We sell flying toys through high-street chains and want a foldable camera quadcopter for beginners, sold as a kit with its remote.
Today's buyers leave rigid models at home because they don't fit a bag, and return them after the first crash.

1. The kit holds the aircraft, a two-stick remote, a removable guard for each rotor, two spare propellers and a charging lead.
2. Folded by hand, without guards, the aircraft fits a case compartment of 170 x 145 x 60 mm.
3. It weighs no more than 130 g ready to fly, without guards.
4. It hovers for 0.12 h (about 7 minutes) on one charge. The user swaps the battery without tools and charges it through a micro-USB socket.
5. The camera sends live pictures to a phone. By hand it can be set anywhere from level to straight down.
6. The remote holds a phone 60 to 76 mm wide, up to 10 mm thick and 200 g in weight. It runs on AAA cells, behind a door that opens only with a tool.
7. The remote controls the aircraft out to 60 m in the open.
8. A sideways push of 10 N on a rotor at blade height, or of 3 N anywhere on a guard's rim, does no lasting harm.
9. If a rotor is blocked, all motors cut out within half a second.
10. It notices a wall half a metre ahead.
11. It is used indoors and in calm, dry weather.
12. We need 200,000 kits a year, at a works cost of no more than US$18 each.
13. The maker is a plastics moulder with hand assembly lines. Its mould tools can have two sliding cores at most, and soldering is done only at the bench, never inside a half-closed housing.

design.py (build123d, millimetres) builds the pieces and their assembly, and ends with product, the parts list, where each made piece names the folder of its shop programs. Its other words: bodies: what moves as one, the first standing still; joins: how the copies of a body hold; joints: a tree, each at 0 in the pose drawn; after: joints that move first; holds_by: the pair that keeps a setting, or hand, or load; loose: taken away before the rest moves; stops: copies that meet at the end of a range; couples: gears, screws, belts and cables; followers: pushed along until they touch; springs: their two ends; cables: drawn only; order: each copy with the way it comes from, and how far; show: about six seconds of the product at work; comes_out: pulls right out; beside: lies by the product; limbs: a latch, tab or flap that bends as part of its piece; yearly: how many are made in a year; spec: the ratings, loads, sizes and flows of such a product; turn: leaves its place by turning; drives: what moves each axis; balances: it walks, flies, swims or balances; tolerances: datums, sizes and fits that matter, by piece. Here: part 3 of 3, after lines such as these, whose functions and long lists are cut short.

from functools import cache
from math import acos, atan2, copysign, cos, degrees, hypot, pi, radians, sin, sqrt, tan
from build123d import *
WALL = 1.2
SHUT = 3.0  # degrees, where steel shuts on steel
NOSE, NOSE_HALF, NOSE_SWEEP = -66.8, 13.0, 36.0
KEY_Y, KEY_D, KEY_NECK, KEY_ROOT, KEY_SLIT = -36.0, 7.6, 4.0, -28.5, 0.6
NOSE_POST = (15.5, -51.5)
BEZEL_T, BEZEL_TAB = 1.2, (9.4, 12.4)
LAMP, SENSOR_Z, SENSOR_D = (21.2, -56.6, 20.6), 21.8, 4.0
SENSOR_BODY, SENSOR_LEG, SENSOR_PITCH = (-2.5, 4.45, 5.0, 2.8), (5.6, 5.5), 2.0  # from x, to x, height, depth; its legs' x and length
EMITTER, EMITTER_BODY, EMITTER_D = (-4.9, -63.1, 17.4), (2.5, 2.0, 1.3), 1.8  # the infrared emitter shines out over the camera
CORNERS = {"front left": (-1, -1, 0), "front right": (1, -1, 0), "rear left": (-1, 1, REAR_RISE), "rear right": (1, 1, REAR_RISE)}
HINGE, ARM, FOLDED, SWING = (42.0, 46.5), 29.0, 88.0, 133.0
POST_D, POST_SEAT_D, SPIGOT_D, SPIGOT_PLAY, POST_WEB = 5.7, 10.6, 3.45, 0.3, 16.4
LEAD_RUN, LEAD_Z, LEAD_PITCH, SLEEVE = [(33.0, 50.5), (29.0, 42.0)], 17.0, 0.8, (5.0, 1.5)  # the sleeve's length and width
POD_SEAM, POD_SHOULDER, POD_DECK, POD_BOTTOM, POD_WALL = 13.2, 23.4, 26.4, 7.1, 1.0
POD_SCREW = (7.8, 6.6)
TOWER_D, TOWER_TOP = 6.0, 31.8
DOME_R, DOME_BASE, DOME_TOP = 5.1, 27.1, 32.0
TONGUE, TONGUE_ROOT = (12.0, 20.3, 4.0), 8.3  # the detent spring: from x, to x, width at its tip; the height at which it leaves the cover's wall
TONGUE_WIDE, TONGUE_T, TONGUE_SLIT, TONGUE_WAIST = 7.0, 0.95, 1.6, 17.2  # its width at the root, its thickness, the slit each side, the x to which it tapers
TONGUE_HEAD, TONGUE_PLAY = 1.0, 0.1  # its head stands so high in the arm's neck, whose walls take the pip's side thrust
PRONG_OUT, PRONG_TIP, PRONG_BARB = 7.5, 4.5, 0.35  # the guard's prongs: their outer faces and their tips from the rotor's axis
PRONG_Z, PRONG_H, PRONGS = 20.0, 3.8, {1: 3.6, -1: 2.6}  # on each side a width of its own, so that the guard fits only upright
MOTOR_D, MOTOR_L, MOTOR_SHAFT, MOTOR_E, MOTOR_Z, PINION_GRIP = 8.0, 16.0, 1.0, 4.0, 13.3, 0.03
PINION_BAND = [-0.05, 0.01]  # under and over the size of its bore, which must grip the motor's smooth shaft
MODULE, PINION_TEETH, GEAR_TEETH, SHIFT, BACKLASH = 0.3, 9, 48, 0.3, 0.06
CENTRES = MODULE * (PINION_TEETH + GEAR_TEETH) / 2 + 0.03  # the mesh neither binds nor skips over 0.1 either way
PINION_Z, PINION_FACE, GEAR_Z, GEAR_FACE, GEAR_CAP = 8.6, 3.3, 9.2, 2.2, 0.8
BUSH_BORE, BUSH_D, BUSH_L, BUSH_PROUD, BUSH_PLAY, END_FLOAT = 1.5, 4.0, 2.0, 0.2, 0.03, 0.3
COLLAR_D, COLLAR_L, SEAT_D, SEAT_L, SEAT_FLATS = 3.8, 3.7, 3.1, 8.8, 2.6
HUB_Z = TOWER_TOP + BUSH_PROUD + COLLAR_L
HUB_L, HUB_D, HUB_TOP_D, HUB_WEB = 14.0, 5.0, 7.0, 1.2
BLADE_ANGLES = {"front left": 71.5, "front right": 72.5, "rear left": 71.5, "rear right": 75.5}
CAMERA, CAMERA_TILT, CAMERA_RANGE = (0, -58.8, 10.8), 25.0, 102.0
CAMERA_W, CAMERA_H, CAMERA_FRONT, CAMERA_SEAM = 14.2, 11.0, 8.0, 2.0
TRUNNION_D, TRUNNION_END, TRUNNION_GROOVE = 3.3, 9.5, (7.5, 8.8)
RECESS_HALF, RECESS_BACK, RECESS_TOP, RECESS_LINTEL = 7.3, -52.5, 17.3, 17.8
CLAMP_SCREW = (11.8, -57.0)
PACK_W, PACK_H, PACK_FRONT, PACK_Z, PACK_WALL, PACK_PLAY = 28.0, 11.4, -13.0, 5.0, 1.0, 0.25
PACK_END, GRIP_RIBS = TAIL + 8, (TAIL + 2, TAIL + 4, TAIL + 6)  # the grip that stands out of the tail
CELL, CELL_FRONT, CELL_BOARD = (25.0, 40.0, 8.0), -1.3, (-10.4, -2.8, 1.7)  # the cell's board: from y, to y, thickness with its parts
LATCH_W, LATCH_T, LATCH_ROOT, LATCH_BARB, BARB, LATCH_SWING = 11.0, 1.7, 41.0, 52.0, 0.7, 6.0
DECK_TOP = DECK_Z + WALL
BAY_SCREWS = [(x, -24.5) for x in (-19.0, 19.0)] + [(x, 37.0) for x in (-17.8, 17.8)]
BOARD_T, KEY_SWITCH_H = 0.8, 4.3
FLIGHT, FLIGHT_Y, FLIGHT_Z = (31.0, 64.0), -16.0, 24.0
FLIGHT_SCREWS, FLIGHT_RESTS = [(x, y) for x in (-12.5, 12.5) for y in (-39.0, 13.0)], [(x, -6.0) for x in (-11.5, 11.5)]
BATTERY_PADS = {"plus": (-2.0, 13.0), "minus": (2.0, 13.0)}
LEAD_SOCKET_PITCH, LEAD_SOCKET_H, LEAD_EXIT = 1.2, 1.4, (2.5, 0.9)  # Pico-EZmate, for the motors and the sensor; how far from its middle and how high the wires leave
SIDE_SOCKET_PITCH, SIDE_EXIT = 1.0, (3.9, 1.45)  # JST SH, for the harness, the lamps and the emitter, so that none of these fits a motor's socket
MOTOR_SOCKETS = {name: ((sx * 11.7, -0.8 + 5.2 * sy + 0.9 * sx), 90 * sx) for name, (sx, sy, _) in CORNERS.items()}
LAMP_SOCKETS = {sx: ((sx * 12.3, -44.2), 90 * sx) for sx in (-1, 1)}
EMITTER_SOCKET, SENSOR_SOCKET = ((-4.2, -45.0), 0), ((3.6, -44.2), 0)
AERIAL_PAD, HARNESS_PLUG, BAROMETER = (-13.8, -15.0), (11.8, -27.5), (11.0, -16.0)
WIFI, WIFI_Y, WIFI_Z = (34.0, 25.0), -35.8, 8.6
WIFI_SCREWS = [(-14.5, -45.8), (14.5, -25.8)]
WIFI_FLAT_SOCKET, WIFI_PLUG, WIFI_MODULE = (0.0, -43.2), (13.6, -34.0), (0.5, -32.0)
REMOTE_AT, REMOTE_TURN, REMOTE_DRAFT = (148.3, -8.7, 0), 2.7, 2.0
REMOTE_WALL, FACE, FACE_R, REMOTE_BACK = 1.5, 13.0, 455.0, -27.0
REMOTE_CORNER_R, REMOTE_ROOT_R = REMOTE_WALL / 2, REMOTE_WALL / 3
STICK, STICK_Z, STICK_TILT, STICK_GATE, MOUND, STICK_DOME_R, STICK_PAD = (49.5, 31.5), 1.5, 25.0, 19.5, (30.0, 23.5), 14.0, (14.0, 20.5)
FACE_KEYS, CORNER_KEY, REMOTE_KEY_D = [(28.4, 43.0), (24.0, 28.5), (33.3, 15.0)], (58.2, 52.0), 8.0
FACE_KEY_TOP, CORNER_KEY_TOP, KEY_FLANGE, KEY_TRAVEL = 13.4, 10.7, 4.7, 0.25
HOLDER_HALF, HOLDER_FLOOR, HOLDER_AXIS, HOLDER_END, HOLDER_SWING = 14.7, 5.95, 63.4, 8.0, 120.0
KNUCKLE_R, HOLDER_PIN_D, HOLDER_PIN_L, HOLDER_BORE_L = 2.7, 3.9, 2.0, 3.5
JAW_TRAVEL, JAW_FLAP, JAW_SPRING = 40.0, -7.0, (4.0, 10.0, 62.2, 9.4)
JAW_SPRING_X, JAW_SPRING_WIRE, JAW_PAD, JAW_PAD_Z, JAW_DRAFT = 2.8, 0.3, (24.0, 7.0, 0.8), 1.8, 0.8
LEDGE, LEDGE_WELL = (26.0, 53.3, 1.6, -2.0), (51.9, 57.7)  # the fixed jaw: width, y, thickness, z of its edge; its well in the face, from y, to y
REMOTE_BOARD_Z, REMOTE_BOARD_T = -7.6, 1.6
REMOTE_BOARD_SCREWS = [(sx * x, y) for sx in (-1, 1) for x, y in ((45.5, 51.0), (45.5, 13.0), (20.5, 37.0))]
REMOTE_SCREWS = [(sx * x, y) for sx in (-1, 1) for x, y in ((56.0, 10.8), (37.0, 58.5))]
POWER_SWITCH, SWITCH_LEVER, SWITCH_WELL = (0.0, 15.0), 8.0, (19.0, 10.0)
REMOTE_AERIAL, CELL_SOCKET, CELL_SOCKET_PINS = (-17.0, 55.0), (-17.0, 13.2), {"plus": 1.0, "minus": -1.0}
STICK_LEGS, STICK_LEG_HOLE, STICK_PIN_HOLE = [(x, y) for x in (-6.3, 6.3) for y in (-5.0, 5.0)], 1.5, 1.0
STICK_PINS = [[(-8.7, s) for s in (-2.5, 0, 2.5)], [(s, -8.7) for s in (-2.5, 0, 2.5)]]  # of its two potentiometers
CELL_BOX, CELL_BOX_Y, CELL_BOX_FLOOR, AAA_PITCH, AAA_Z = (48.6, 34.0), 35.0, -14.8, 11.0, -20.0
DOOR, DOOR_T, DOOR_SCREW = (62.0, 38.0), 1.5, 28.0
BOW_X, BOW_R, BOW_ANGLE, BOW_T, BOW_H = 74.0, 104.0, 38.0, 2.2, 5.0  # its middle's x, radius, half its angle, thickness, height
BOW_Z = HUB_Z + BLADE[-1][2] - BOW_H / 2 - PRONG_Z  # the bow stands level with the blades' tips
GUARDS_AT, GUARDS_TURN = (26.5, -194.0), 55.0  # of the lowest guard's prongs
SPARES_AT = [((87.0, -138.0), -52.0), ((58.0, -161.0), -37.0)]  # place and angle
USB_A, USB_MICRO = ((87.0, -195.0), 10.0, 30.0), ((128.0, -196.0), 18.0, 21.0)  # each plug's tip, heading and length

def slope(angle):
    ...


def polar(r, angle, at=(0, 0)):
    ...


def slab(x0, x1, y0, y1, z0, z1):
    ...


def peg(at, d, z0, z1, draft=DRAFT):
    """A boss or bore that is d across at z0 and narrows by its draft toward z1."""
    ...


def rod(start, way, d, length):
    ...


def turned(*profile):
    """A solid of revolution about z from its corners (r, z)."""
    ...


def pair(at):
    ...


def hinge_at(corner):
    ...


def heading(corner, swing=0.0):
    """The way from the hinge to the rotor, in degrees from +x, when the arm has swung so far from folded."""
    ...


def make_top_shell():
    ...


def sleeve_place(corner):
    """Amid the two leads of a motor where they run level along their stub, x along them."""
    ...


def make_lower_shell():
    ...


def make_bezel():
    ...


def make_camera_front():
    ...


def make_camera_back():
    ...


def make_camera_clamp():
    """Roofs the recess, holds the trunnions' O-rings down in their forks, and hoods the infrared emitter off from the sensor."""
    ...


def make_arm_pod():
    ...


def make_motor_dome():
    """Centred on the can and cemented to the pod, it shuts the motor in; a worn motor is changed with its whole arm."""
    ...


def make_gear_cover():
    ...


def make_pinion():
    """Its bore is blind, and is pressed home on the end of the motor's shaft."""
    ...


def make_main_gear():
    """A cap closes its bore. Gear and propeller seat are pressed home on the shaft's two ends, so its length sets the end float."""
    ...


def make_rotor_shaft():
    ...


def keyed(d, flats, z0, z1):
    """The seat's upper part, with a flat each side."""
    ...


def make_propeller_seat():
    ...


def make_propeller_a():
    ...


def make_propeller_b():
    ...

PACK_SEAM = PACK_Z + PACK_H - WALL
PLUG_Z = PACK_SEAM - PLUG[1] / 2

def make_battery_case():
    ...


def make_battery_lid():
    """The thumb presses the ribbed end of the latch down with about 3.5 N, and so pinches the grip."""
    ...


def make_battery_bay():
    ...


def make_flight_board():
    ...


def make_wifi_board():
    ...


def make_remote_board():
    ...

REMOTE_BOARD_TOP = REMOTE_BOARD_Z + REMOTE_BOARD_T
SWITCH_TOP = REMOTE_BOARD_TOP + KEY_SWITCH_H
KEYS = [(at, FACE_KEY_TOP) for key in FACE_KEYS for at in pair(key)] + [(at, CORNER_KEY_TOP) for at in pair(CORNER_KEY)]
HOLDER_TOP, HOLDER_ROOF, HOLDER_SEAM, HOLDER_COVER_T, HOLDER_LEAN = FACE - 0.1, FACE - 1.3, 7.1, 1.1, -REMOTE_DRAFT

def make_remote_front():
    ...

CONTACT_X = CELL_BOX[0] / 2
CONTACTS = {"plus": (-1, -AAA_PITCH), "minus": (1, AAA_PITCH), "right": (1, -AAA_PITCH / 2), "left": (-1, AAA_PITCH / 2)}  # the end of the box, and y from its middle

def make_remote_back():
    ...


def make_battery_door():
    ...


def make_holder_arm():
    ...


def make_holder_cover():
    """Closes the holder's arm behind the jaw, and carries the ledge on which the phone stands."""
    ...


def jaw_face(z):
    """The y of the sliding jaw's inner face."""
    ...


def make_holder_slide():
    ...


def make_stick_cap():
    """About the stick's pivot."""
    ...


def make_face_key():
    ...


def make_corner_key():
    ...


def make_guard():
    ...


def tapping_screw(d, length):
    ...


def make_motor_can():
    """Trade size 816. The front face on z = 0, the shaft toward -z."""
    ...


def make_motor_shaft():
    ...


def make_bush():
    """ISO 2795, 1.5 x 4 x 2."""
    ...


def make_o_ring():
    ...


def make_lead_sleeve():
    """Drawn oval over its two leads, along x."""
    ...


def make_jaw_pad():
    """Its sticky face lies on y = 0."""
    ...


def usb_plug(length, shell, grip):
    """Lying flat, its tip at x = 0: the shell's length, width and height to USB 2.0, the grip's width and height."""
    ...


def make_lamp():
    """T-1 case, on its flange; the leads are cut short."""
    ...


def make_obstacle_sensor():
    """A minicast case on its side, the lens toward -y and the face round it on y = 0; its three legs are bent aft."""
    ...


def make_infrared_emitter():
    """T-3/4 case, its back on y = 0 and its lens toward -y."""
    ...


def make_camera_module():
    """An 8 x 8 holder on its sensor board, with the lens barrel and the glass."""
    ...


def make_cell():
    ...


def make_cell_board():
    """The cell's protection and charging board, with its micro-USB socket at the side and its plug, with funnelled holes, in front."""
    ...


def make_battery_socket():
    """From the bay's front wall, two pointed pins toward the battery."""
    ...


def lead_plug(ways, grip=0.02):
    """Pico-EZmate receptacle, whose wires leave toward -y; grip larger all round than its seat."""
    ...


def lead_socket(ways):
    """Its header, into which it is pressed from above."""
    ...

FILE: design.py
def make_cell_socket():
    """JST PH, two ways, side entry toward -x; it hangs under the board by its pins."""
    with BuildPart() as socket:
        add([slab(-6.25, 1.35, -2.95, 2.95, -4.8, 0), *[slab(-0.25, 0.25, y - 0.25, y + 0.25, 0, 3) for y in CELL_SOCKET_PINS.values()]])
        add(slab(-6.25, -1.2, -2.4, 2.4, -4.2, -0.6), mode=Mode.SUBTRACT)
    return socket.part


def make_cell_plug():
    with BuildPart() as plug:
        add([slab(-6.25, -1.2, -2.42, 2.42, -4.22, -0.58), slab(-8.1, -6.25, -2.9, 2.9, -4.65, -0.15)])
    return plug.part


def make_key_switch_body():
    with BuildPart() as body:
        add([slab(-3, 3, -3, 3, 0, 3.5), *[slab(-4.5, 4.5, y - 0.35, y + 0.35, 0, 0.3) for y in (-2.25, 2.25)]])
        add(peg((0, 0), 3.7, 2.2, 3.5, 0), mode=Mode.SUBTRACT)
    return body.part


def make_key_switch_button():
    with BuildPart() as button:
        add(peg((0, 0), 3.5, 2.7, KEY_SWITCH_H, 0))
    return button.part


def side_socket(ways):
    """JST SH, side entry toward +x."""
    half = ways * SIDE_SOCKET_PITCH / 2 + 1
    with BuildPart() as socket:
        add(slab(-2.1, 2.1, -half, half, 0, 2.9))
        add(slab(-1, 2.1, 0.6 - half, half - 0.6, 0.5, 2.4), mode=Mode.SUBTRACT)
    return socket.part


def side_plug(ways):
    half = ways * SIDE_SOCKET_PITCH / 2 + 1
    with BuildPart() as plug:
        add([slab(-1, 2.1, 0.58 - half, half - 0.58, 0.48, 2.42), slab(2.1, SIDE_EXIT[0], -half, half, 0.2, 2.8)])
    return plug.part


def make_barometer_foam():
    with BuildPart() as foam:
        add(slab(-2.4, 2.4, -2.4, 2.4, 0, 3))
        add(slab(-1.7, 1.7, -1.7, 1.7, 0, 1.4), mode=Mode.SUBTRACT)
    return foam.part


def make_wifi_aerial():
    with BuildPart() as aerial:
        add(rod((-7, 0, 0), (1, 0, 0), 3, 18))
        fillet(aerial.edges().filter_by(GeomType.CIRCLE), 0.6)
    return aerial.part


def make_stick_unit():
    """Its frame on four legs and two potentiometers on three pins each, about the pivot."""
    low = REMOTE_BOARD_TOP - STICK_Z
    with BuildPart() as unit:
        add([slab(-6.6, 6.6, -6.6, 6.6, low, 2.2), slab(-9.8, -6.6, -4.7, 4.7, low, 2), slab(-4.7, 4.7, -9.8, -6.6, low, 2)])
        add([slab(x - 0.25, x + 0.25, y - 0.55, y + 0.55, low - 3, low) for x, y in STICK_LEGS] + [peg(at, 0.7, low - 3, low, 0) for pins in STICK_PINS for at in pins])
        add([Solid.make_sphere(3.55), peg((0, 0), 4.6, 0, 2.3, -32)], mode=Mode.SUBTRACT)
    return unit.part


def make_stick_lever():
    with BuildPart() as lever:
        Sphere(3.5)
        add([peg((0, 0), 3.6, 0, 5, 0), keyed(3, 2, 5, 10.5)])
    return lever.part


def make_slide_switch_body():
    with BuildPart() as body:
        add([slab(-4.25, 4.25, -1.85, 1.85, 0, 3.7), *[slab(x - 0.25, x + 0.25, -0.15, 0.15, -3, 0) for x in (-2.54, 0, 2.54)]])
        add(slab(-1.8, 1.8, -0.8, 0.8, 2.5, 3.7), mode=Mode.SUBTRACT)
    return body.part


def make_slide_switch_lever():
    with BuildPart() as lever:
        add(slab(-1.75, -0.25, -0.75, 0.75, 2.55, 3.7 + SWITCH_LEVER))
    return lever.part


def make_aaa_cell():
    """IEC LR03, the minus end on z = 0."""
    with BuildPart() as cell:
        add(turned((0, 0), (4.75, 0), (5.15, 0.5), (5.15, 42.6), (4.75, 43.1), (1.85, 43.1), (1.85, 44.3), (0, 44.3)))
    return cell.part


def cell_contact(springs=(), pips=()):
    """A plate against the end wall, facing +x, with its tag through the floor and a conical spring or a pip at each y."""
    half, z = max(map(abs, (*springs, *pips))) + 4.3, AAA_Z - CELL_BOX_FLOOR
    with BuildPart() as contact:
        add([slab(0, 0.3, -half, half, z - 4.5, -REMOTE_CORNER_R), slab(0, 0.9, -1.53, 1.53, -1, 3.2)])
        for y in springs:
            add(Solid.make_cone(3.5, 2, 3.5, Plane((0.2, y, z), z_dir=(1, 0, 0))) - Solid.make_cone(3.1, 1.6, 3.5, Plane((0.2, y, z), z_dir=(1, 0, 0))))
        for y in pips:
            add(rod((0.2, y, z), (1, 0, 0), 3, 0.6))
    return contact.part


def make_holder_spring():
    d, y0, y1, _ = JAW_SPRING
    with BuildPart() as spring:
        add(peg((0, 0), d, 0, y1 - y0, 0))
        Hole(d / 2 - JAW_SPRING_WIRE)
    return spring.part


# ---------------------------------------------------------------- places

def pod_place(corner):
    return Location((*hinge_at(corner), corner[2]), (0, 0, heading(corner) + 180)) * Pos(-ARM, 0, 0)


def spot(place, *point):
    return [round(v, 3) for v in (place * Pos(*point)).position]


def way(place, *direction):
    return [round(v, 4) for v in (place * Pos(*direction)).position - place.position]


UNDER = Rot(180, 0, 0)
PODS = {name: pod_place(corner) for name, corner in CORNERS.items()}
HUBS = {name: Location(spot(PODS[name], 0, 0, HUB_Z), (0, 0, BLADE_ANGLES[name])) for name in CORNERS}
CLOCKWISE = ("front right", "rear left")
CAMERA_PLACE = Location(CAMERA, (90 + CAMERA_TILT, 0, 0))
REMOTE_PLACE = Location(REMOTE_AT, (0, 0, REMOTE_TURN)) * Rot(90 - REMOTE_DRAFT, 0, 0)
# The guards nest upside down; the lowest stands on its prongs' tips and its bow's ends
GUARD_TILT = degrees(atan2(BOW_Z + BOW_H - PRONG_H, polar(BOW_R, BOW_ANGLE, (BOW_X - BOW_R, 0))[0] - BOW_T / 2 - 0.2 - PRONG_TIP))
GUARDS = [Location((*GUARDS_AT, 0), (0, 0, GUARDS_TURN)) * Rot(0, -GUARD_TILT, 0) * UNDER * Pos(-PRONG_TIP, 0, -PRONG_H - k * BOW_H) for k in range(4)]
SPARES = [Location((*at, HUB_L), (0, 0, angle)) * UNDER for at, angle in SPARES_AT]
SENSOR_PLACE = Location((0, NOSE + BEZEL_T, SENSOR_Z), (-SHUT, 0, 0))
JAW_PADS = [Location((0, jaw_face(JAW_PAD_Z), JAW_PAD_Z), (-JAW_DRAFT, 0, 0)),
            Location((0, LEDGE[1] + (HOLDER_SEAM - HOLDER_COVER_T - JAW_PAD_Z) * slope(JAW_DRAFT), JAW_PAD_Z), (JAW_DRAFT, 0, 180))]
USB_A_PLACE, USB_MICRO_PLACE = [Pos(*tip) * Rot(0, 0, angle) for tip, angle, _ in (USB_A, USB_MICRO)]
FLIGHT_TOP, WIFI_TOP = FLIGHT_Z + BOARD_T, WIFI_Z + BOARD_T
HARNESS_ENDS = [(*HARNESS_PLUG, FLIGHT_TOP), (*WIFI_PLUG, WIFI_TOP)]
AERIAL_AT = (0, -53.2, RECESS_TOP + WALL + 1.5)


def socket_place(at, turn):
    return Location((*at, FLIGHT_TOP), (0, 0, turn))


LEAD_SOCKETS = [socket_place(*socket) for socket in MOTOR_SOCKETS.values()]
NOSE_SOCKETS = [socket_place(at, turn - 90) for at, turn in (*LAMP_SOCKETS.values(), EMITTER_SOCKET)]


def contact_place(sx, y):
    return REMOTE_PLACE * Location((sx * CONTACT_X, CELL_BOX_Y + y, CELL_BOX_FLOOR), (0, 0, 90 + 90 * sx))


def aaa_place(k):
    """The cells lie head to tail, the first with its plus end toward -x."""
    sx = (-1) ** k
    return REMOTE_PLACE * Location((sx * (44.3 + 0.8 - CONTACT_X), CELL_BOX_Y + (k - 1) * AAA_PITCH, AAA_Z), (0, -90 * sx, 0))


if __name__ == "__main__":
    pod, dome, cover, can, motor_shaft = make_arm_pod(), make_motor_dome(), make_gear_cover(), make_motor_can(), make_motor_shaft()

    pinion, gear, shaft, bush, seat = make_pinion(), make_main_gear(), make_rotor_shaft(), make_bush(), make_propeller_seat()
    propeller_a, propeller_b, guard, lamp = make_propeller_a(), make_propeller_b(), make_guard(), make_lamp()
    board_screw, small_screw, shell_screw, remote_screw = tapping_screw(1.4, 4), tapping_screw(1.4, 5), tapping_screw(1.7, 5), tapping_screw(2, 6)
    o_ring, lead_sleeve, holder_spring, jaw_pad, two_way_socket, two_way_plug = make_o_ring(), make_lead_sleeve(), make_holder_spring(), make_jaw_pad(), lead_socket(2), lead_plug(2)
    switch_body, switch_button, harness_socket, harness_plug, nose_socket, nose_plug = make_key_switch_body(), make_key_switch_button(), side_socket(4), side_plug(4), side_socket(2), side_plug(2)
    stick_unit, stick_lever, stick_cap, face_key, corner_key, aaa = make_stick_unit(), make_stick_lever(), make_stick_cap(), make_face_key(), make_corner_key(), make_aaa_cell()
    key_switches = [REMOTE_PLACE * Pos(*at, REMOTE_BOARD_TOP) for at, _ in KEYS] + [Pos(0, KEY_Y, FLIGHT_TOP)]
    sticks = [REMOTE_PLACE * Pos(*at, STICK_Z) for at in pair(STICK)]
    assembly = Compound(children=[
        Location() * make_lower_shell(),  # Lower shell-1
        Location() * make_top_shell(),  # Top shell-1
        Location() * make_bezel(),  # Bezel-1
        *[Location((x, y + 1, z), (90, 0, 0)) * Rot(0, 0, 90) * lamp for x, y, z in pair(LAMP)],  # Nose lamp
        SENSOR_PLACE * make_obstacle_sensor(),  # Obstacle sensor-1
        Pos(*EMITTER) * make_infrared_emitter(),  # Infrared emitter-1
        CAMERA_PLACE * make_camera_front(),  # Camera front-1
        CAMERA_PLACE * make_camera_back(),  # Camera back-1
        CAMERA_PLACE * make_camera_module(),  # Camera module-1
        *[CAMERA_PLACE * Location(at, (0, 90, 0)) * o_ring for at in pair((sum(TRUNNION_GROOVE) / 2, 0, 0))],  # Camera ring
        Location() * make_camera_clamp(),  # Camera clamp-1
        *[Pos(*at, RECESS_TOP + WALL) * small_screw for at in pair(CLAMP_SCREW)],  # Clamp screw
        Pos(*AERIAL_AT) * make_wifi_aerial(),  # Wi-Fi aerial-1
        Pos(0, 0, WIFI_Z) * make_wifi_board(),  # Wi-Fi board-1
        Location() * make_battery_bay(),  # Battery bay-1
        Pos(0, PACK_FRONT, PLUG_Z) * make_battery_socket(),  # Battery socket-1
        *[Pos(*at, DECK_TOP) * small_screw for at in BAY_SCREWS],  # Bay screw
        Pos(0, 0, FLIGHT_Z) * make_flight_board(),  # Flight board-1
        *[Pos(*at, z) * board_screw for places, z in ((FLIGHT_SCREWS, FLIGHT_TOP), (WIFI_SCREWS, WIFI_TOP)) for at in places],  # Board screw
        *[Pos(*at) * harness_socket for at in HARNESS_ENDS],  # Harness socket
        *[Pos(*at) * harness_plug for at in HARNESS_ENDS],  # Harness plug
        *[place * two_way_socket for place in LEAD_SOCKETS],  # Lead socket
        *[place * two_way_plug for place in LEAD_SOCKETS],  # Lead plug
        *[place * nose_socket for place in NOSE_SOCKETS],  # Nose socket
        *[place * nose_plug for place in NOSE_SOCKETS],  # Nose plug
        socket_place(*SENSOR_SOCKET) * lead_socket(3),  # Sensor socket-1
        socket_place(*SENSOR_SOCKET) * lead_plug(3),  # Sensor plug-1
        Pos(*BAROMETER, FLIGHT_TOP) * make_barometer_foam(),  # Barometer foam-1
        *[Pos(*at, POST_WEB + rise) * UNDER * shell_screw for at, rise in [(hinge_at(c), c[2]) for c in CORNERS.values()] + [(at, 0) for at in pair(NOSE_POST)]],  # Shell screw
        Location() * make_battery_case(),  # Battery case-1
        Location() * make_battery_lid(),  # Battery lid-1
        Pos(0, CELL_FRONT, PACK_Z + PACK_WALL) * make_cell(),  # Lithium cell-1
        Location() * make_cell_board(),  # Cell board-1
        *[place * pod for place in PODS.values()],  # Arm pod
        *[place * Pos(CENTRES, 0, DOME_BASE) * dome for place in PODS.values()],  # Motor dome
        *[place * cover for place in PODS.values()],  # Gear cover
        *[place * Pos(POD_SCREW[0], sy * POD_SCREW[1], POD_SEAM - 1) * UNDER * small_screw for place in PODS.values() for sy in (-1, 1)],  # Cover screw
        *[place * Pos(CENTRES, 0, MOTOR_Z) * can for place in PODS.values()],  # Motor can
        *[place * Pos(CENTRES, 0, MOTOR_Z) * motor_shaft for place in PODS.values()],  # Motor shaft
        *[place * Pos(CENTRES, 0, PINION_Z) * pinion for place in PODS.values()],  # Pinion
        *[place * Pos(0, 0, GEAR_Z) * gear for place in PODS.values()],  # Main gear
        *[place * Pos(0, 0, GEAR_Z) * shaft for place in PODS.values()],  # Rotor shaft
        *[place * Pos(0, 0, z) * bush for place in PODS.values() for z in (POD_SEAM - BUSH_PROUD, TOWER_TOP + BUSH_PROUD - BUSH_L)],  # Bush
        *[sleeve_place(corner) * lead_sleeve for corner in CORNERS.values()],  # Lead sleeve
        *[hub * seat for hub in HUBS.values()],  # Propeller seat
        *[place * propeller_a for place in [HUBS[name] for name in CORNERS if name in CLOCKWISE] + SPARES[:1]],  # Propeller A
        *[place * propeller_b for place in [HUBS[name] for name in CORNERS if name not in CLOCKWISE] + SPARES[1:]],  # Propeller B
        *[hub * Pos(0, 0, SEAT_L + HUB_WEB) * small_screw for hub in HUBS.values()],  # Propeller screw
        *[place * guard for place in GUARDS],  # Guard
        USB_A_PLACE * usb_plug(USB_A[2], (12, 12, 4.5), (15, 7)),  # USB-A plug-1
        USB_MICRO_PLACE * usb_plug(USB_MICRO[2], (5.4, 6.85, 1.8), (9, 5)),  # Micro-USB plug-1
        REMOTE_PLACE * make_remote_front(),  # Remote front-1
        REMOTE_PLACE * make_remote_back(),  # Remote back-1
        REMOTE_PLACE * Pos(0, 0, REMOTE_BOARD_Z) * make_remote_board(),  # Remote board-1
        REMOTE_PLACE * Pos(*CELL_SOCKET, REMOTE_BOARD_Z) * make_cell_socket(),  # Cell socket-1
        REMOTE_PLACE * Pos(*CELL_SOCKET, REMOTE_BOARD_Z) * make_cell_plug(),  # Cell plug-1
        *[place * switch_body for place in key_switches],  # Key switch body
        *[place * switch_button for place in key_switches],  # Key switch button
        *[REMOTE_PLACE * Pos(*at, SWITCH_TOP) * face_key for at, top in KEYS if top == FACE_KEY_TOP],  # Face key
        *[REMOTE_PLACE * Pos(*at, SWITCH_TOP) * corner_key for at in pair(CORNER_KEY)],  # Corner key
        *[place * stick_unit for place in sticks],  # Stick unit
        *[place * stick_lever for place in sticks],  # Stick lever
        *[place * stick_cap for place in sticks],  # Stick cap
        REMOTE_PLACE * Pos(*POWER_SWITCH, REMOTE_BOARD_TOP) * make_slide_switch_body(),  # Power switch body-1
        REMOTE_PLACE * Pos(*POWER_SWITCH, REMOTE_BOARD_TOP) * make_slide_switch_lever(),  # Power switch lever-1
        REMOTE_PLACE * make_holder_arm(),  # Holder arm-1
        REMOTE_PLACE * make_holder_cover(),  # Holder cover-1
        REMOTE_PLACE * make_holder_slide(),  # Holder slide-1
        *[REMOTE_PLACE * place * jaw_pad for place in JAW_PADS],  # Holder pad
        *[REMOTE_PLACE * Location(at, (-90, 0, 0)) * holder_spring for at in pair((JAW_SPRING_X, JAW_SPRING[1], JAW_SPRING[3]))],  # Holder spring
        *[REMOTE_PLACE * Location(at, (0, 90, 0)) * o_ring for at in pair((HOLDER_HALF + HOLDER_PIN_L + 0.6, HOLDER_AXIS, 0))],  # Holder ring
        contact_place(*CONTACTS["plus"]) * cell_contact(pips=[0]),  # Plus contact-1
        contact_place(*CONTACTS["minus"]) * cell_contact(springs=[0]),  # Minus contact-1
        contact_place(*CONTACTS["left"]) * cell_contact([-AAA_PITCH / 2], [AAA_PITCH / 2]),  # Left bridge contact-1
        contact_place(*CONTACTS["right"]) * cell_contact([AAA_PITCH / 2], [-AAA_PITCH / 2]),  # Right bridge contact-1
        *[aaa_place(k) * aaa for k in range(3)],  # AAA cell
        REMOTE_PLACE * Pos(0, CELL_BOX_Y, REMOTE_BACK) * make_battery_door(),  # Battery door-1
        *[REMOTE_PLACE * Pos(*at, z) * UNDER * remote_screw for places, z in ((REMOTE_BOARD_SCREWS, REMOTE_BOARD_Z), (REMOTE_SCREWS, -2.7), (pair((DOOR_SCREW, CELL_BOX_Y)), REMOTE_BACK)) for at in places],  # Remote screw
    ])


# ---------------------------------------------------------------- wiring

def cable(d, finish, *runs):
    """A cable along runs (body, corners ...), with its corners rounded to 3.2 diameters."""
    marks = [(body, Vector(*point)) for body, *points in runs for point in points]
    legs = [(b[1] - a[1]).normalized() for a, b in zip(marks, marks[1:])]
    through = [(*marks[0], legs[0])]
    for (body, point), before, after in zip(marks[1:], legs, legs[1:]):
        run = max(3.2 * d * tan(radians(before.get_angle(after)) / 2), 0.4)
        through += [(body, point - before * run, before), (body, point + after * run, after)]
    through.append((*marks[-1], legs[-1]))
    return {"d": d, "finish": finish, "through": [[body, [round(v, 2) for v in point], [round(v, 3) for v in leg]] for body, point, leg in through]}


def into_plug(socket, pin, ways, run, pitch=LEAD_SOCKET_PITCH, leaves=LEAD_EXIT):
    """The last two corners of a wire that goes into a pin of a lead's plug, straight for the length run."""
    x, (out, z) = pitch * (pin - (ways + 1) / 2), leaves
    return [spot(socket_place(*socket), x, -out - back, z) for back in (run, 0)]


def motor_lead(name, k):
    """From the motor over the rim of its can, down the pod, through the knuckle's channel, along the stub and up to its plug on the flight board."""
    sx, sy, rise = CORNERS[name]
    side, y, z = -sx * sy, LEAD_PITCH * (k - 0.5), LEAD_Z + LEAD_PITCH * k
    top, chute, run, pin = MOTOR_Z + MOTOR_L, CENTRES + 4.95, FLIGHT_Z - 3.9 + LEAD_PITCH * k, 1 + (k == (side < 0))
    in_pod = [(CENTRES - 1.5, y, top - 0.4), (CENTRES + 1.6, y, top + 0.9), (chute, y, top + 0.9), (chute, y, z)]
    in_pod += [(*polar(r, side * angle, (ARM, 0)), z) for r, angle in ((4.9, 177), (4.4, 144), (4.4, 116), (4.15, 90), (4.4, 64), (4.4, 36), (4.9, 5))]
    in_stub = [(sx * x, sy * y, z + rise) for x, y in ((39.6, 54.6), *LEAD_RUN)]
    bend, end = into_plug(MOTOR_SOCKETS[name], pin, 2, 2.3)
    in_hull = [(sx * 20, -33, run), (bend[0], -20, run)] if sy < 0 else [(bend[0], 27, run)]
    colour = [("black", "white"), ("blue", "red")][name in CLOCKWISE][pin - 1]
    return cable(0.6, f"{colour} pvc", (f"{name} arm", *[spot(PODS[name], *p) for p in in_pod]), ("frame", *in_stub, *in_hull, (*bend[:2], run), bend, end))


def lamp_lead(sx, pin):
    x, y, z = sx * LAMP[0], LAMP[1] + 5, LAMP[2] + sx * (3.75 - 2.5 * pin)
    return cable(0.5, ("black pvc", "red pvc")[pin - 1], ("frame", (x, y, z), (x, y + 4, z), *into_plug(LAMP_SOCKETS[sx], pin, 2, 2.8, SIDE_SOCKET_PITCH, SIDE_EXIT)))


def sensor_lead(pin):
    (x, y), z = SENSOR_LEG, SENSOR_PITCH * (pin - 2)
    return cable(0.5, ("yellow pvc", "black pvc", "red pvc")[pin - 1], ("frame", spot(SENSOR_PLACE, x, y, z), spot(SENSOR_PLACE, x, y + 1.8, z), *into_plug(SENSOR_SOCKET, pin, 3, 4.8)))


def emitter_lead(pin):
    x, y, z = EMITTER[0] + LEAD_SOCKET_PITCH * (pin - 1.5), EMITTER[1], EMITTER[2] + 0.3
    return cable(0.4, ("black pvc", "red pvc")[pin - 1], ("frame", (x, y, z), (x, y + 1.7, z), *into_plug(EMITTER_SOCKET, pin, 2, 4.1, SIDE_SOCKET_PITCH, SIDE_EXIT)))


def battery_lead(pole):
    (x, y), bend, run = BATTERY_PADS[pole], PACK_FRONT - 8.2, FLIGHT_Z - 3.3
    return cable(1.2, "red plastic" if pole == "plus" else "black plastic", ("frame", (x, PACK_FRONT - 4, PLUG_Z), (x, bend, PLUG_Z), (x, bend, run), (x, y, run), (x, y, FLIGHT_TOP)))


def harness_wire(k):
    ((x0, y0, z0), (x1, y1, z1)), (out, high) = HARNESS_ENDS, SIDE_EXIT
    corners = (x0 + out, y0, z0), (22, y0, z0), (22, y1, z1), (x1 + out, y1, z1)
    return cable(0.5, ("red", "black", "yellow", "white")[k] + " pvc", ("frame", *[(x, y + SIDE_SOCKET_PITCH * (k - 1.5), z + high) for x, y, z in corners]))


def charging_lead():
    """Five volts from any USB socket to the charger in the battery."""
    start, end = [spot(USB_A_PLACE, -USB_A[2] - run, 0, 3.5) for run in (0, 8)], [spot(USB_MICRO_PLACE, -USB_MICRO[2] - run, 0, 2.5) for run in (14, 0)]
    return cable(1.8, "black pvc", ("frame", *start, spot(USB_A_PLACE, -USB_A[2] - 8, -12, 2.5), *end))


def in_remote(*points):
    return ["remote", *[spot(REMOTE_PLACE, *p) for p in points]]


def cell_lead(pole):
    """From a contact to the plug under the remote's board, with slack enough to plug it in while the back is held open."""
    (sx, y), z = CONTACTS[pole], CELL_BOX_FLOOR + 2.6
    x, y, plug = sx * (CONTACT_X - 0.9), CELL_BOX_Y + y, (CELL_SOCKET[1] + CELL_SOCKET_PINS[pole], REMOTE_BOARD_Z - 2.4)
    loop = [(x + 6, y, z), (x + 6, y + 6.5, z), (-39, y + 6.5, z), (-39, *plug)] if pole == "plus" else [(-41, y, z), (-41, *plug)]
    return cable(0.8, "red pvc" if pole == "plus" else "black pvc", in_remote((x, y, z), *loop, (CELL_SOCKET[0] - 8.1, *plug)))


#   VBAT feeds the four motors, each by a keyed plug, a pair of leads through its fold, a low-side MOSFET, a flyback diode and a 20 milliohm shunt, which an amplifier reads with a gain of 50.
#   A motor takes 1.7 A at full speed, and its 0.55 ohm winding would take 6 A blocked: the controller reads the amplifiers amid each pulse, holds each motor to 2 A (40 mV at the shunt, 2.0 V at its converter), and stops all four if one stays there for 0.2 s.
#   VBAT also feeds the Wi-Fi board (0.3 A; its harness has supply, return, enable and data), the two nose lamps (10 mA each) and the infrared emitter (50 mA in bursts of 38 kHz), each by its plug.
#   Plugs that fit each other have one pin-out: the four motors' (Pico-EZmate, 2 ways), and those of the lamps and the emitter (JST SH, 2 ways, the anode on pin 2 behind its resistor).
#   The 3.0 V rail (60 mA) feeds the controller, the shunts' amplifiers, radio, inertial sensor, barometer and obstacle sensor
#   The camera takes 2.8 V and 1.2 V by its flat cable.
#   The power key enables the rail's regulator; the controller then holds it on, and lets it go at the next long press or when the cell is low.
#   The remote's stop key makes the controller drop all four gates, which pull-downs then hold off.
# Supply of the remote: three AAA cells, 4.5 V, 40 mA, through a keyed plug, a 0.35 A resettable fuse and the slide switch to a 3.0 V rail for its controller, radio, sticks, keys and buzzer.
CABLES = [
    *[motor_lead(name, k) for name in CORNERS for k in (0, 1)],
    *[battery_lead(pole) for pole in BATTERY_PADS],
    *[lamp_lead(sx, pin) for sx in (-1, 1) for pin in (1, 2)],
    *[sensor_lead(pin) for pin in (1, 2, 3)],
    *[emitter_lead(pin) for pin in (1, 2)],
    *[harness_wire(k) for k in range(4)],
    cable(0.2, "amber polyimide", ("camera", spot(CAMERA_PLACE, 0, 0, 1.4), spot(CAMERA_PLACE, 0, 0, -CAMERA_H / 2 - 0.5)),
          ("frame", (0, RECESS_BACK + 2.2, 16), (0, RECESS_BACK + 4.4, 15), (0, RECESS_BACK + 2.3, WIFI_TOP + 0.6), (0, WIFI_FLAT_SOCKET[1] - 4.4, WIFI_TOP + 0.6))),
    cable(0.8, "black pvc", ("frame", (-7, *AERIAL_AT[1:]), (-10.6, *AERIAL_AT[1:]), (-10.6, -47, AERIAL_AT[2]), (-9, -43, 14.5), (WIFI_MODULE[0] - 5, WIFI_MODULE[1] + 4, 14.5), (WIFI_MODULE[0] - 5, WIFI_MODULE[1] + 4, WIFI_TOP))),
    # The white wires of the flight board and of the remote are quarter-wave aerials, and end free
    cable(0.6, "white pvc", ("frame", (*AERIAL_PAD, FLIGHT_Z + 0.4), (*AERIAL_PAD, FLIGHT_Z + 5), (AERIAL_PAD[0] + 5, AERIAL_PAD[1] + 26, FLIGHT_Z + 5))),
    *[cell_lead(pole) for pole in ("plus", "minus")],
    cable(0.6, "white pvc", in_remote((*REMOTE_AERIAL, REMOTE_BOARD_Z + 0.8), (*REMOTE_AERIAL, REMOTE_BOARD_Z - 3), (REMOTE_AERIAL[0] + 27, REMOTE_AERIAL[1] + 3, REMOTE_BOARD_Z - 3))),
    charging_lead(),
]


# ---------------------------------------------------------------- product

def made(name, material="ABS", finish="#26272a plastic", **more):
    return {name: {"folder": name.lower().replace(" ", "_").replace("-", ""), "material": material, "finish": finish, **more}}


def bought(name, sold_as, material, finish, grams, **more):
    return {name: {"bought": sold_as, "material": material, "finish": finish, "grams": grams, **more}}


def copies(name, count, first=1):
    return [f"{name}-{k}" for k in range(first, first + count)]


def put(what, way_in=None, travel=30, **more):
    return {"put": [what] if isinstance(what, str) else what, **({"from": way_in, "travel": travel} if way_in else {}), **more}


def built(name, steps, way_in=None, travel=30, **more):
    return [{"group": name, "steps": steps}, put("@" + name, way_in, travel, **more)]


UP, DOWN, AFT = [0, 0, 1], [0, 0, -1], [0, 1, 0]
FRONT, BACK, SIGHT = way(REMOTE_PLACE, 0, 0, 1), way(REMOTE_PLACE, 0, 0, -1), way(CAMERA_PLACE, 0, 0, 1)
HOLDER_PIVOT = spot(REMOTE_PLACE, 0, HOLDER_AXIS, 0)
ARMS = list(enumerate(CORNERS, 1))
PROPELLERS = {"front left": "Propeller B-1", "front right": "Propeller A-1", "rear left": "Propeller A-2", "rear right": "Propeller B-2"}
KEY_CAPS = copies("Face key", 6) + copies("Corner key", 2)
PICKED_UP = 70
BLADES_ASIDE = {f"{name} rotor": 38 if name in CLOCKWISE else -38 for name in CORNERS}
FIRST_PAIR = {"front right fold": SWING, "rear left fold": SWING, "front right rotor": -60, "rear left rotor": -60}  # unfolded first, their blades turned aside
OPEN = {f"{name} fold": SWING for name in CORNERS}
RATIO = GEAR_TEETH / PINION_TEETH
MOTOR = "coreless motor 8 x 16, shaft 1, 3.7 V, 50000 rpm, 1.7 A, winding 0.55 ohm"
PACK = "lithium polymer pouch cell 802540, 3.7 V, 0.6 Ah, 25 C, with protection board, thermistor, micro-USB charger and plug"
KEY_SWITCH = "tactile switch 6 x 6 x 4.3, surface mount, 1.6 N"
THUMB_STICK = "thumb stick, through-hole, two 10k potentiometers, self-centring springs"
SLIDE_SWITCH = "slide switch SPDT, 8.5 x 3.7, 2 mm travel, lever 8"
CONTACT_PIECES = ["Plus contact-1", "Minus contact-1", "Left bridge contact-1", "Right bridge contact-1"]


def arm_steps(k, name):
    motor = [put([f"Motor can-{k}", f"Motor shaft-{k}"]), put(f"Pinion-{k}", DOWN, 6)]
    rotor = [put(f"Rotor shaft-{k}"), put(f"Main gear-{k}", DOWN, 6)]
    return [put(f"Arm pod-{k}"), put(f"Bush-{2 * k - 1}", DOWN, 6), put(f"Bush-{2 * k}", UP, 6), *built(f"{name} motor", motor, UP, 26), put(f"Motor dome-{k}", UP, 8),
            *built(f"{name} shaft", rotor, DOWN, 30), put(f"Propeller seat-{k}", UP, 10), put(f"Gear cover-{k}", DOWN, 10), put(copies("Cover screw", 2, 2 * k - 1), DOWN, 14)]


# The battery socket's two leads are soldered to the flight board on the bench; every other lead is plugged in before the top shell goes on
BAY_STEPS = [
    put("Battery bay-1"), put("Battery socket-1", DOWN, 10),
    *built("flight", [put("Flight board-1"), put(["Key switch body-9", "Key switch button-9"], UP, 6),
                      put(["Harness socket-1", *copies("Lead socket", len(LEAD_SOCKETS)), *copies("Nose socket", len(NOSE_SOCKETS)), "Sensor socket-1", "Barometer foam-1"], UP, 6)], UP, 10),
    put(copies("Board screw", 4), UP, 10),
]
CRAFT_STEPS = [
    put("Lower shell-1"),
    *built("camera", [put("Camera front-1"), put("Camera module-1", [-v for v in SIGHT], 10), put("Camera back-1", [-v for v in SIGHT], 10),
                      put("Camera ring-1", [-1, 0, 0], 4), put("Camera ring-2", [1, 0, 0], 4)], UP, 25, turn={"at": CAMERA, "axis": [1, 0, 0], "angle": 90 - CAMERA_TILT}),
    *built("clamp", [put("Camera clamp-1"), put("Infrared emitter-1", DOWN, 5)], UP, 15), put(copies("Clamp screw", 2), UP, 12), put("Wi-Fi aerial-1", UP, 10),
    *built("wi-fi", [put("Wi-Fi board-1"), put("Harness socket-2", UP, 5), put("Harness plug-2", [1, 0, 0], 6)], UP, 25), put(copies("Board screw", 2, 5), UP, 25),
    *built("bay", BAY_STEPS, UP, 25), put(copies("Bay screw", 4), UP, 15), put("Harness plug-1", [1, 0, 0], 6),
    *built("bezel", [put("Bezel-1"), put([*copies("Nose lamp", 2), "Obstacle sensor-1"], AFT, 10)], UP, 15),
    *[put(f"Nose plug-{k}", way(place, 1, 0, 0), 4) for k, place in enumerate(NOSE_SOCKETS, 1)],
    *[step for k, name in ARMS for step in built(f"{name} arm", arm_steps(k, name), UP, 30)],
    put(copies("Lead sleeve", 4), UP, 10), put([*copies("Lead plug", len(LEAD_SOCKETS)), "Sensor plug-1"], UP, 6), put("Top shell-1", UP, 30), put(copies("Shell screw", 6), DOWN, 25),
    put(list(PROPELLERS.values()), UP, 20), put(copies("Propeller screw", 4), UP, 12),
    *built("battery", [put("Battery case-1"), put(["Lithium cell-1", "Cell board-1"], UP, 15), put("Battery lid-1", UP, 8)], AFT, 72),
]
REMOTE_STEPS = [
    put("Remote front-1"), put(KEY_CAPS, BACK, 25),
    *built("remote board", [put("Remote board-1"), put("Cell socket-1", BACK, 6), *[put([f"Key switch body-{k}", f"Key switch button-{k}"], FRONT, 6) for k in range(1, 9)],
                            put(["Power switch body-1", "Power switch lever-1"], FRONT, 6), *[put([f"Stick unit-{k}", f"Stick lever-{k}"], FRONT, 6) for k in (1, 2)],
                            put(copies("Stick cap", 2), FRONT, 12)], BACK, 35),
    put(copies("Remote screw", 6), BACK, 12), put("Cell plug-1", way(REMOTE_PLACE, -1, 0, 0), 7),
]
HOLDER_STEPS = [put("Holder arm-1"), put("Holder slide-1", BACK, 10), put(copies("Holder spring", 2), BACK, 10), put("Holder cover-1", BACK, 16),
                *[put(f"Holder pad-{k}", way(REMOTE_PLACE, 0, sy, 0), 5) for k, sy in ((1, 1), (2, -1))], *[put(f"Holder ring-{k}", way(REMOTE_PLACE, sx, 0, 0), 4) for k, sx in ((1, -1), (2, 1))]]
REMOTE_STEPS += [
    *built("phone holder", HOLDER_STEPS, turn={"at": HOLDER_PIVOT, "axis": way(REMOTE_PLACE, -1, 0, 0), "angle": 90}, path=[way(REMOTE_PLACE, 0, 0, -2), way(REMOTE_PLACE, 0, 20, 0)]),
    *built("remote back", [put("Remote back-1"), put(CONTACT_PIECES, BACK, 20)], BACK, 15),
    put(copies("Remote screw", 4, 7), BACK, 35), put(copies("AAA cell", 3), BACK, 15), put("Battery door-1", BACK, 6), put(copies("Remote screw", 2, 11), BACK, 10),
]

product = {
    "name": "HDRC S6 folding toy camera quadcopter with remote",
    "yearly": 200000,
    "pieces": {
        **made("Lower shell"), **made("Top shell"), **made("Bezel", finish="silver paint"), **made("Battery bay"), **made("Battery case"), **made("Battery lid"),
        **made("Camera front"), **made("Camera back"), **made("Camera clamp"), **made("Arm pod"), **made("Gear cover"), **made("Motor dome", finish="black plastic"),
        **made("Pinion", "PA6", "white plastic"), **made("Main gear", "acetal (POM)", "white plastic"), **made("Rotor shaft", "stainless steel 420", "steel"),
        **made("Propeller seat", "acetal (POM)", "white plastic"), **made("Propeller A", "PP", "#36373a plastic"), **made("Propeller B", "PP", "#36373a plastic"), **made("Guard", "PP"),
        **made("Flight board", "FR4", "red"), **made("Wi-Fi board", "FR4", "black"), **made("Remote board", "FR4", "yellow"),
        **made("Remote front"), **made("Remote back"), **made("Battery door"), **made("Holder arm"), **made("Holder cover"), **made("Holder slide"),
        **made("Holder spring", "stainless steel 304", "steel"), **made("Stick cap", finish="black plastic"), **made("Face key", finish="black plastic"), **made("Corner key", finish="black plastic"),
        **bought("Motor can", MOTOR, "steel, nickel plated", "nickel", 3.7), **bought("Motor shaft", MOTOR, "stainless steel", "steel", 0.12),
        **bought("Bush", "oil-filled sintered bronze bush 1.5 x 4 x 2, ISO 2795", "sintered bronze", "bronze", 0.15),
        **bought("Lithium cell", PACK, "foil pouch, lithium polymer", "silver foil", 16.0), **bought("Cell board", PACK, "circuit board", "green plastic", 1.0),
        **bought("Battery socket", "battery connector, two pins, 10 A", "PA6, gold-plated brass", "white plastic", 0.25),
        **bought("Camera module", "camera module 8 x 8, 2 megapixels, with flat cable", "plastic, glass", "black glass", 0.6),
        **bought("Obstacle sensor", "infrared receiver 38 kHz with daylight filter, minicast, 2.5 to 5.5 V", "epoxy", "black plastic", 0.25),
        **bought("Infrared emitter", "infrared emitting diode 940 nm, T-3/4, 100 mA", "epoxy", "black plastic", 0.02),
        **bought("Wi-Fi aerial", "sleeve dipole antenna 2.4 GHz, on a coaxial lead", "brass in shrink tube", "black rubber", 0.4),
        **bought("Harness socket", "JST SH socket, 4 ways, side entry, 1 A", "PA6", "white plastic", 0.08), **bought("Harness plug", "JST SH plug, 4 ways, 1 A", "PA6", "white plastic", 0.06),
        **bought("Lead socket", "Pico-EZmate socket, 2 ways, 2.5 A", "LCP", "white plastic", 0.03), **bought("Lead plug", "Pico-EZmate plug, 2 ways, 2.5 A", "PBT", "black plastic", 0.02),
        **bought("Nose socket", "JST SH socket, 2 ways, side entry, 1 A", "PA6", "white plastic", 0.05), **bought("Nose plug", "JST SH plug, 2 ways, 1 A", "PA6", "white plastic", 0.04),
        **bought("Sensor socket", "Pico-EZmate socket, 3 ways, 2 A", "LCP", "white plastic", 0.04), **bought("Sensor plug", "Pico-EZmate plug, 3 ways, 2 A", "PBT", "black plastic", 0.025),
        **bought("Cell socket", "JST PH socket, 2 ways, side entry, 2 A", "PA6", "white plastic", 0.17), **bought("Cell plug", "JST PH plug, 2 ways, 2 A", "PA6", "white plastic", 0.14),
        **bought("Barometer foam", "open-cell foam cap 5 x 5 x 3", "foam", "black foam", 0.01),
        **bought("Key switch body", KEY_SWITCH, "PA6", "black plastic", 0.2), **bought("Key switch button", KEY_SWITCH, "POM", "grey plastic", 0.025),
        **bought("Stick unit", THUMB_STICK, "steel, plastic", "steel", 4.0), **bought("Stick lever", THUMB_STICK, "POM", "grey plastic", 0.35),
        **bought("Power switch body", SLIDE_SWITCH, "steel, phenolic", "steel", 0.3), **bought("Power switch lever", SLIDE_SWITCH, "POM", "black plastic", 0.02),
        **bought("Plus contact", "battery contact, plate", "nickel-plated steel", "nickel", 0.25),
        **bought("Minus contact", "battery contact, spring", "nickel-plated steel", "nickel", 0.35, flexible=True),
        **bought("Left bridge contact", "battery contact, spring and plate", "nickel-plated steel", "nickel", 0.6, flexible=True),
        **bought("Right bridge contact", "battery contact, plate and spring", "nickel-plated steel", "nickel", 0.6, flexible=True),
        **bought("Lead sleeve", "silicone sleeve 1 x 0.4, 5 long", "silicone", "white rubber", 0.01), **bought("Holder pad", "self-adhesive rubber pad 24 x 7 x 0.8", "rubber", "black rubber", 0.16),
        **bought("USB-A plug", "USB plug, USB-A, moulded on the charging lead, 1 A", "PVC, nickel-plated steel", "black plastic", 3.5),
        **bought("Micro-USB plug", "USB plug, micro-B, moulded on the charging lead, 1 A", "PVC, nickel-plated steel", "black plastic", 1.2),
        # The holder's rings carry the phone's weight, and are of the hard grade
        "Camera ring": {"bought": "ORING 2.5x1"}, "Holder ring": {"bought": "ORING 2.5x1", "material": "NBR rubber, 90 Shore A"},
        "AAA cell": {"bought": "CELL AAA"}, "Nose lamp": {"bought": "LED 3", "finish": "clear"},
        **{name: {"bought": "TAPPING 1.4x5", "finish": "blackened steel"} for name in ("Clamp screw", "Bay screw", "Cover screw", "Propeller screw")},
        "Board screw": {"bought": "TAPPING 1.4x4", "finish": "blackened steel"},
        "Shell screw": {"bought": "TAPPING 1.7x5", "finish": "blackened steel"}, "Remote screw": {"bought": "TAPPING 2x6", "finish": "blackened steel"},
    },
    "bodies": {
        "frame": [],
        **{f"{name} arm": [f"Arm pod-{k}", f"Motor dome-{k}", f"Gear cover-{k}", f"Motor can-{k}", *copies("Cover screw", 2, 2 * k - 1), *copies("Bush", 2, 2 * k - 1)] for k, name in ARMS},
        **{f"{name} rotor": [f"Rotor shaft-{k}", f"Main gear-{k}", f"Propeller seat-{k}", PROPELLERS[name], f"Propeller screw-{k}"] for k, name in ARMS},
        **{f"{name} motor": [f"Motor shaft-{k}", f"Pinion-{k}"] for k, name in ARMS},
        "camera": ["Camera front-1", "Camera back-1", "Camera module-1", *copies("Camera ring", 2)],
        "battery": ["Battery case-1", "Battery lid-1", "Lithium cell-1", "Cell board-1"],
        "power key": ["Key switch button-9"],
        "remote": ["Remote front-1", "Remote back-1", "Remote board-1", "Battery door-1", "Power switch body-1", "Cell socket-1", "Cell plug-1", *CONTACT_PIECES,
                   *copies("Key switch body", 8), *copies("Stick unit", 2), *copies("AAA cell", 3), *copies("Remote screw", 12)],
        **{f"stick {k}": [f"Stick lever-{k}", f"Stick cap-{k}"] for k in (1, 2)},
        **{f"key {k}": [cap, f"Key switch button-{k}"] for k, cap in enumerate(KEY_CAPS, 1)},
        "remote switch": ["Power switch lever-1"],
        "phone holder": ["Holder arm-1", "Holder cover-1", "Holder pad-2", *copies("Holder spring", 2), *copies("Holder ring", 2)],
        "holder slide": ["Holder slide-1", "Holder pad-1"],
    },

    "joins": [
        *[[a, b, "press"] for k, _ in ARMS for a, b in ((f"Motor can-{k}", f"Arm pod-{k}"), (f"Motor dome-{k}", f"Motor can-{k}"), (f"Bush-{2 * k - 1}", f"Arm pod-{k}"), (f"Bush-{2 * k}", f"Arm pod-{k}"),
                                                        (f"Pinion-{k}", f"Motor shaft-{k}"), (f"Main gear-{k}", f"Rotor shaft-{k}"), (f"Propeller seat-{k}", f"Rotor shaft-{k}"))],
        *[[part, "Bezel-1", "glue"] for part in (*copies("Nose lamp", 2), "Obstacle sensor-1")], ["Infrared emitter-1", "Camera clamp-1", "glue"],
        *[[f"Motor dome-{k}", f"Arm pod-{k}", "glue"] for k, _ in ARMS],
        ["Camera module-1", "Camera front-1", "glue"], ["Camera back-1", "Camera front-1", "glue"], ["Wi-Fi aerial-1", "Camera clamp-1", "glue"],
        ["Battery socket-1", "Battery bay-1", "glue"], ["Battery lid-1", "Battery case-1", "weld"], ["Lithium cell-1", "Battery case-1", "glue"],
        ["Harness socket-1", "Flight board-1", "solder"], ["Harness socket-2", "Wi-Fi board-1", "solder"], *[[f"Harness plug-{k}", f"Harness socket-{k}", "press"] for k in (1, 2)],
        *[join for socket, plug in zip(*[[*copies(f"Lead {half}", len(LEAD_SOCKETS)), *copies(f"Nose {half}", len(NOSE_SOCKETS)), f"Sensor {half}-1"] for half in ("socket", "plug")])
          for join in ([socket, "Flight board-1", "solder"], [plug, socket, "press"])],
        ["Cell plug-1", "Cell socket-1", "press"], ["Key switch body-9", "Flight board-1", "solder"], ["Barometer foam-1", "Flight board-1", "glue"],
        *[[part, "Remote board-1", "solder"] for part in (*copies("Key switch body", 8), *copies("Stick unit", 2), "Power switch body-1", "Cell socket-1")],
        *[[f"Stick cap-{k}", f"Stick lever-{k}", "press"] for k in (1, 2)], *[[contact, "Remote back-1", "press"] for contact in CONTACT_PIECES],
        ["Holder cover-1", "Holder arm-1", "weld"], ["Holder pad-1", "Holder slide-1", "glue"], ["Holder pad-2", "Holder cover-1", "glue"],
        *[[sleeve, "Lower shell-1", "press"] for sleeve in copies("Lead sleeve", 4)],
        *[[f"Guard-{k + 1}", f"Guard-{k}", "rests"] for k in (1, 2, 3)],
    ],
    "joints": [
        *[{"name": f"{name} fold", "type": "hinge", "on": "frame", "moves": f"{name} arm", "at": [*hinge_at(c), POD_SEAM + c[2] + 4], "axis": [0, 0, c[0] * c[1]], "range": [0, SWING],
           "holds_by": [f"Gear cover-{k}", "Lower shell-1"], "after": {"remote": PICKED_UP, **(BLADES_ASIDE if name in CLOCKWISE else FIRST_PAIR)}} for (k, name), c in zip(ARMS, CORNERS.values())],
        # Nothing locks a rotor: folded, its blades meet the neighbour's hub within a turn, so its full turn comes after the folds
        *[{"name": f"{name} rotor", "type": "hinge", "on": f"{name} arm", "moves": f"{name} rotor", "at": spot(PODS[name], 0, 0, POD_SEAM), "axis": DOWN if name in CLOCKWISE else UP, "after": OPEN} for name in CORNERS],
        *[{"name": f"{name} motor", "type": "hinge", "on": f"{name} arm", "moves": f"{name} motor", "at": spot(PODS[name], CENTRES, 0, MOTOR_Z), "axis": DOWN if name in CLOCKWISE else UP} for name in CORNERS],
        # The O-rings of the camera and of the phone holder are brakes; they seal nothing
        {"name": "camera tilt", "type": "hinge", "on": "frame", "moves": "camera", "at": CAMERA, "axis": [1, 0, 0], "range": [-CAMERA_TILT, CAMERA_RANGE - CAMERA_TILT], "holds_by": ["Camera ring-1", "Lower shell-1"]},
        {"name": "battery", "type": "slide", "on": "frame", "moves": "battery", "at": [0, 20, PACK_Z], "axis": AFT, "range": [0, 68], "comes_out": True, "after": {"battery latch": LATCH_SWING},
         "holds_by": ["Battery lid-1", "Battery bay-1"]},
        {"name": "power key", "type": "slide", "on": "frame", "moves": "power key", "at": [0, KEY_Y, FLIGHT_TOP + KEY_SWITCH_H], "axis": DOWN, "range": [0, KEY_TRAVEL]},
        {"name": "remote", "type": "slide", "on": "frame", "moves": "remote", "at": REMOTE_AT, "axis": [1, 0, 0], "range": [0, PICKED_UP], "loose": True},
        *[{"name": f"stick {k}", "type": "ball", "on": "remote", "moves": f"stick {k}", "at": spot(REMOTE_PLACE, *at, STICK_Z), "axis": FRONT,
           "range": {"tilt": [-STICK_TILT, STICK_TILT], "lean": [-STICK_TILT, STICK_TILT], "turn": [-2, 2]}} for k, at in enumerate(pair(STICK), 1)],
        *[{"name": f"key {k}", "type": "slide", "on": "remote", "moves": f"key {k}", "at": spot(REMOTE_PLACE, *at, SWITCH_TOP), "axis": BACK, "range": [0, KEY_TRAVEL]} for k, (at, _) in enumerate(KEYS, 1)],
        {"name": "remote switch", "type": "slide", "on": "remote", "moves": "remote switch", "at": spot(REMOTE_PLACE, *POWER_SWITCH, 0), "axis": way(REMOTE_PLACE, 1, 0, 0), "range": [0, 2]},
        {"name": "phone holder", "type": "hinge", "on": "remote", "moves": "phone holder", "at": HOLDER_PIVOT, "axis": way(REMOTE_PLACE, -1, 0, 0), "range": [0, HOLDER_SWING],
         "holds_by": ["Holder ring-1", "Remote back-1"]},
        {"name": "holder slide", "type": "slide", "on": "phone holder", "moves": "holder slide", "at": spot(REMOTE_PLACE, 0, 35, JAW_SPRING[3]), "axis": way(REMOTE_PLACE, 0, -1, 0), "range": [0, JAW_TRAVEL],
         "after": {"phone holder": HOLDER_SWING}},
    ],
    "limbs": [
        # Each tongue bends along its whole length, and lets the arm go at 45 to 80 N mm; it is turned about its root
        *[{"name": f"{name} detent", "of": f"Gear cover-{k}", "box": [[TONGUE[0] - 1.4, -(TONGUE_WIDE + TONGUE_SLIT) / 2, TONGUE_ROOT + TONGUE_SLIT / 2], [TONGUE[1] + 1, (TONGUE_WIDE + TONGUE_SLIT) / 2, POD_SEAM + TONGUE_HEAD + 0.2]],
           "at": spot(PODS[name], TONGUE[0] - 0.7, 0, TONGUE_ROOT + TONGUE_SLIT / 2), "axis": way(PODS[name], 0, -1, 0), "range": [0, 8]} for k, name in ARMS],
        {"name": "battery latch", "of": "Battery lid-1", "box": [[-LATCH_W / 2 - 0.3, LATCH_ROOT, PACK_SEAM + WALL - LATCH_T - 0.2], [LATCH_W / 2 + 0.3, PACK_END + 1, DECK_TOP + 1]], "at": [0, LATCH_ROOT, PACK_SEAM + WALL - LATCH_T / 2],
         "axis": [-1, 0, 0], "range": [0, LATCH_SWING]},
    ],
    "followers": [{"joint": f"{name} detent", "between": [f"{name} detent", "Lower shell-1"], "toward": -1} for name in CORNERS],
    "stops": [
        *[{"joint": f"{name} fold", "at": at, "between": [f"Arm pod-{k}", "Lower shell-1"]} for k, name in ARMS for at in (0, SWING)],
        *[{"joint": "camera tilt", "at": at - CAMERA_TILT, "between": ["Camera front-1", "Lower shell-1"]} for at in (0, CAMERA_RANGE)],
        {"joint": "battery", "at": 0, "between": ["Battery case-1", "Battery bay-1"]},
        {"joint": "phone holder", "at": 0, "between": ["Holder cover-1", "Remote front-1"]}, {"joint": "phone holder", "at": HOLDER_SWING, "between": ["Holder arm-1", "Remote back-1"]},
        *[{"joint": "holder slide", "at": at, "between": ["Holder slide-1", "Holder arm-1"]} for at in (0, JAW_TRAVEL)],
    ],
    "couples": [{"follows": f"{name} motor", "drive": f"{name} rotor", "ratio": -RATIO, "between": [f"Pinion-{k}", f"Main gear-{k}"]} for k, name in ARMS],
    "springs": [{"copy": f"Holder spring-{k}", "from": ["phone holder", spot(REMOTE_PLACE, x, JAW_SPRING[1], JAW_SPRING[3])], "to": ["holder slide", spot(REMOTE_PLACE, x, JAW_SPRING[2], JAW_SPRING[3])]}
                for k, x in enumerate((-JAW_SPRING_X, JAW_SPRING_X), 1)],
    # A rotor hovers at 5,800 rpm on 2.8 N mm and 0.9 A; at 3.7 V the four lift 1.5 times the craft.
    "drives": [{"joint": f"{name} rotor", "by": [f"Motor can-{k}", f"Motor shaft-{k}"], "rated": 0.003, "peak": 0.005, "speed": 43000} for k, name in ARMS],
    "balances": True,
    "cables": CABLES,
    "beside": [*copies("Guard", 4), "Propeller A-3", "Propeller B-3", "USB-A plug-1", "Micro-USB plug-1"],
    "order": [*CRAFT_STEPS, *built("remote", REMOTE_STEPS, UP, 80), put(["Propeller A-3", "Propeller B-3"], UP, 20),
              put(["USB-A plug-1", "Micro-USB plug-1"], UP, 20), *[put(guard, UP, 20) for guard in copies("Guard", 4)]],
    "show": [
        {"move": {"remote": PICKED_UP}, "seconds": 0.5},
        {"move": FIRST_PAIR, "seconds": 1},
        {"move": {"front left fold": SWING, "rear right fold": SWING, "phone holder": HOLDER_SWING}, "seconds": 1},
        {"light": True, "move": {"camera tilt": -CAMERA_TILT}, "seconds": 0.5},
        {"move": {**{f"{name} rotor": 720 for name in CORNERS}, "stick 1.tilt": STICK_TILT}, "seconds": 1.5},
        {"move": {**{f"{name} rotor": 2520 for name in CORNERS}, "camera tilt": 90 - CAMERA_TILT, "stick 2.lean": STICK_TILT}, "seconds": 2.5, "steady": True},
    ],
    "tolerances": {"Pinion": {"features": [{"at": [0, 0, PINION_FACE / 2], "size": PINION_BAND}]}},
    # The mass is an estimate: 110 g of craft, and 139 g of remote, cells, guards, spare propellers and lead beside it.
    "spec": {"grams": 249, "volts": 3.7, "watts": 14, "run_hours": 0.12, "use": "toy"},
}
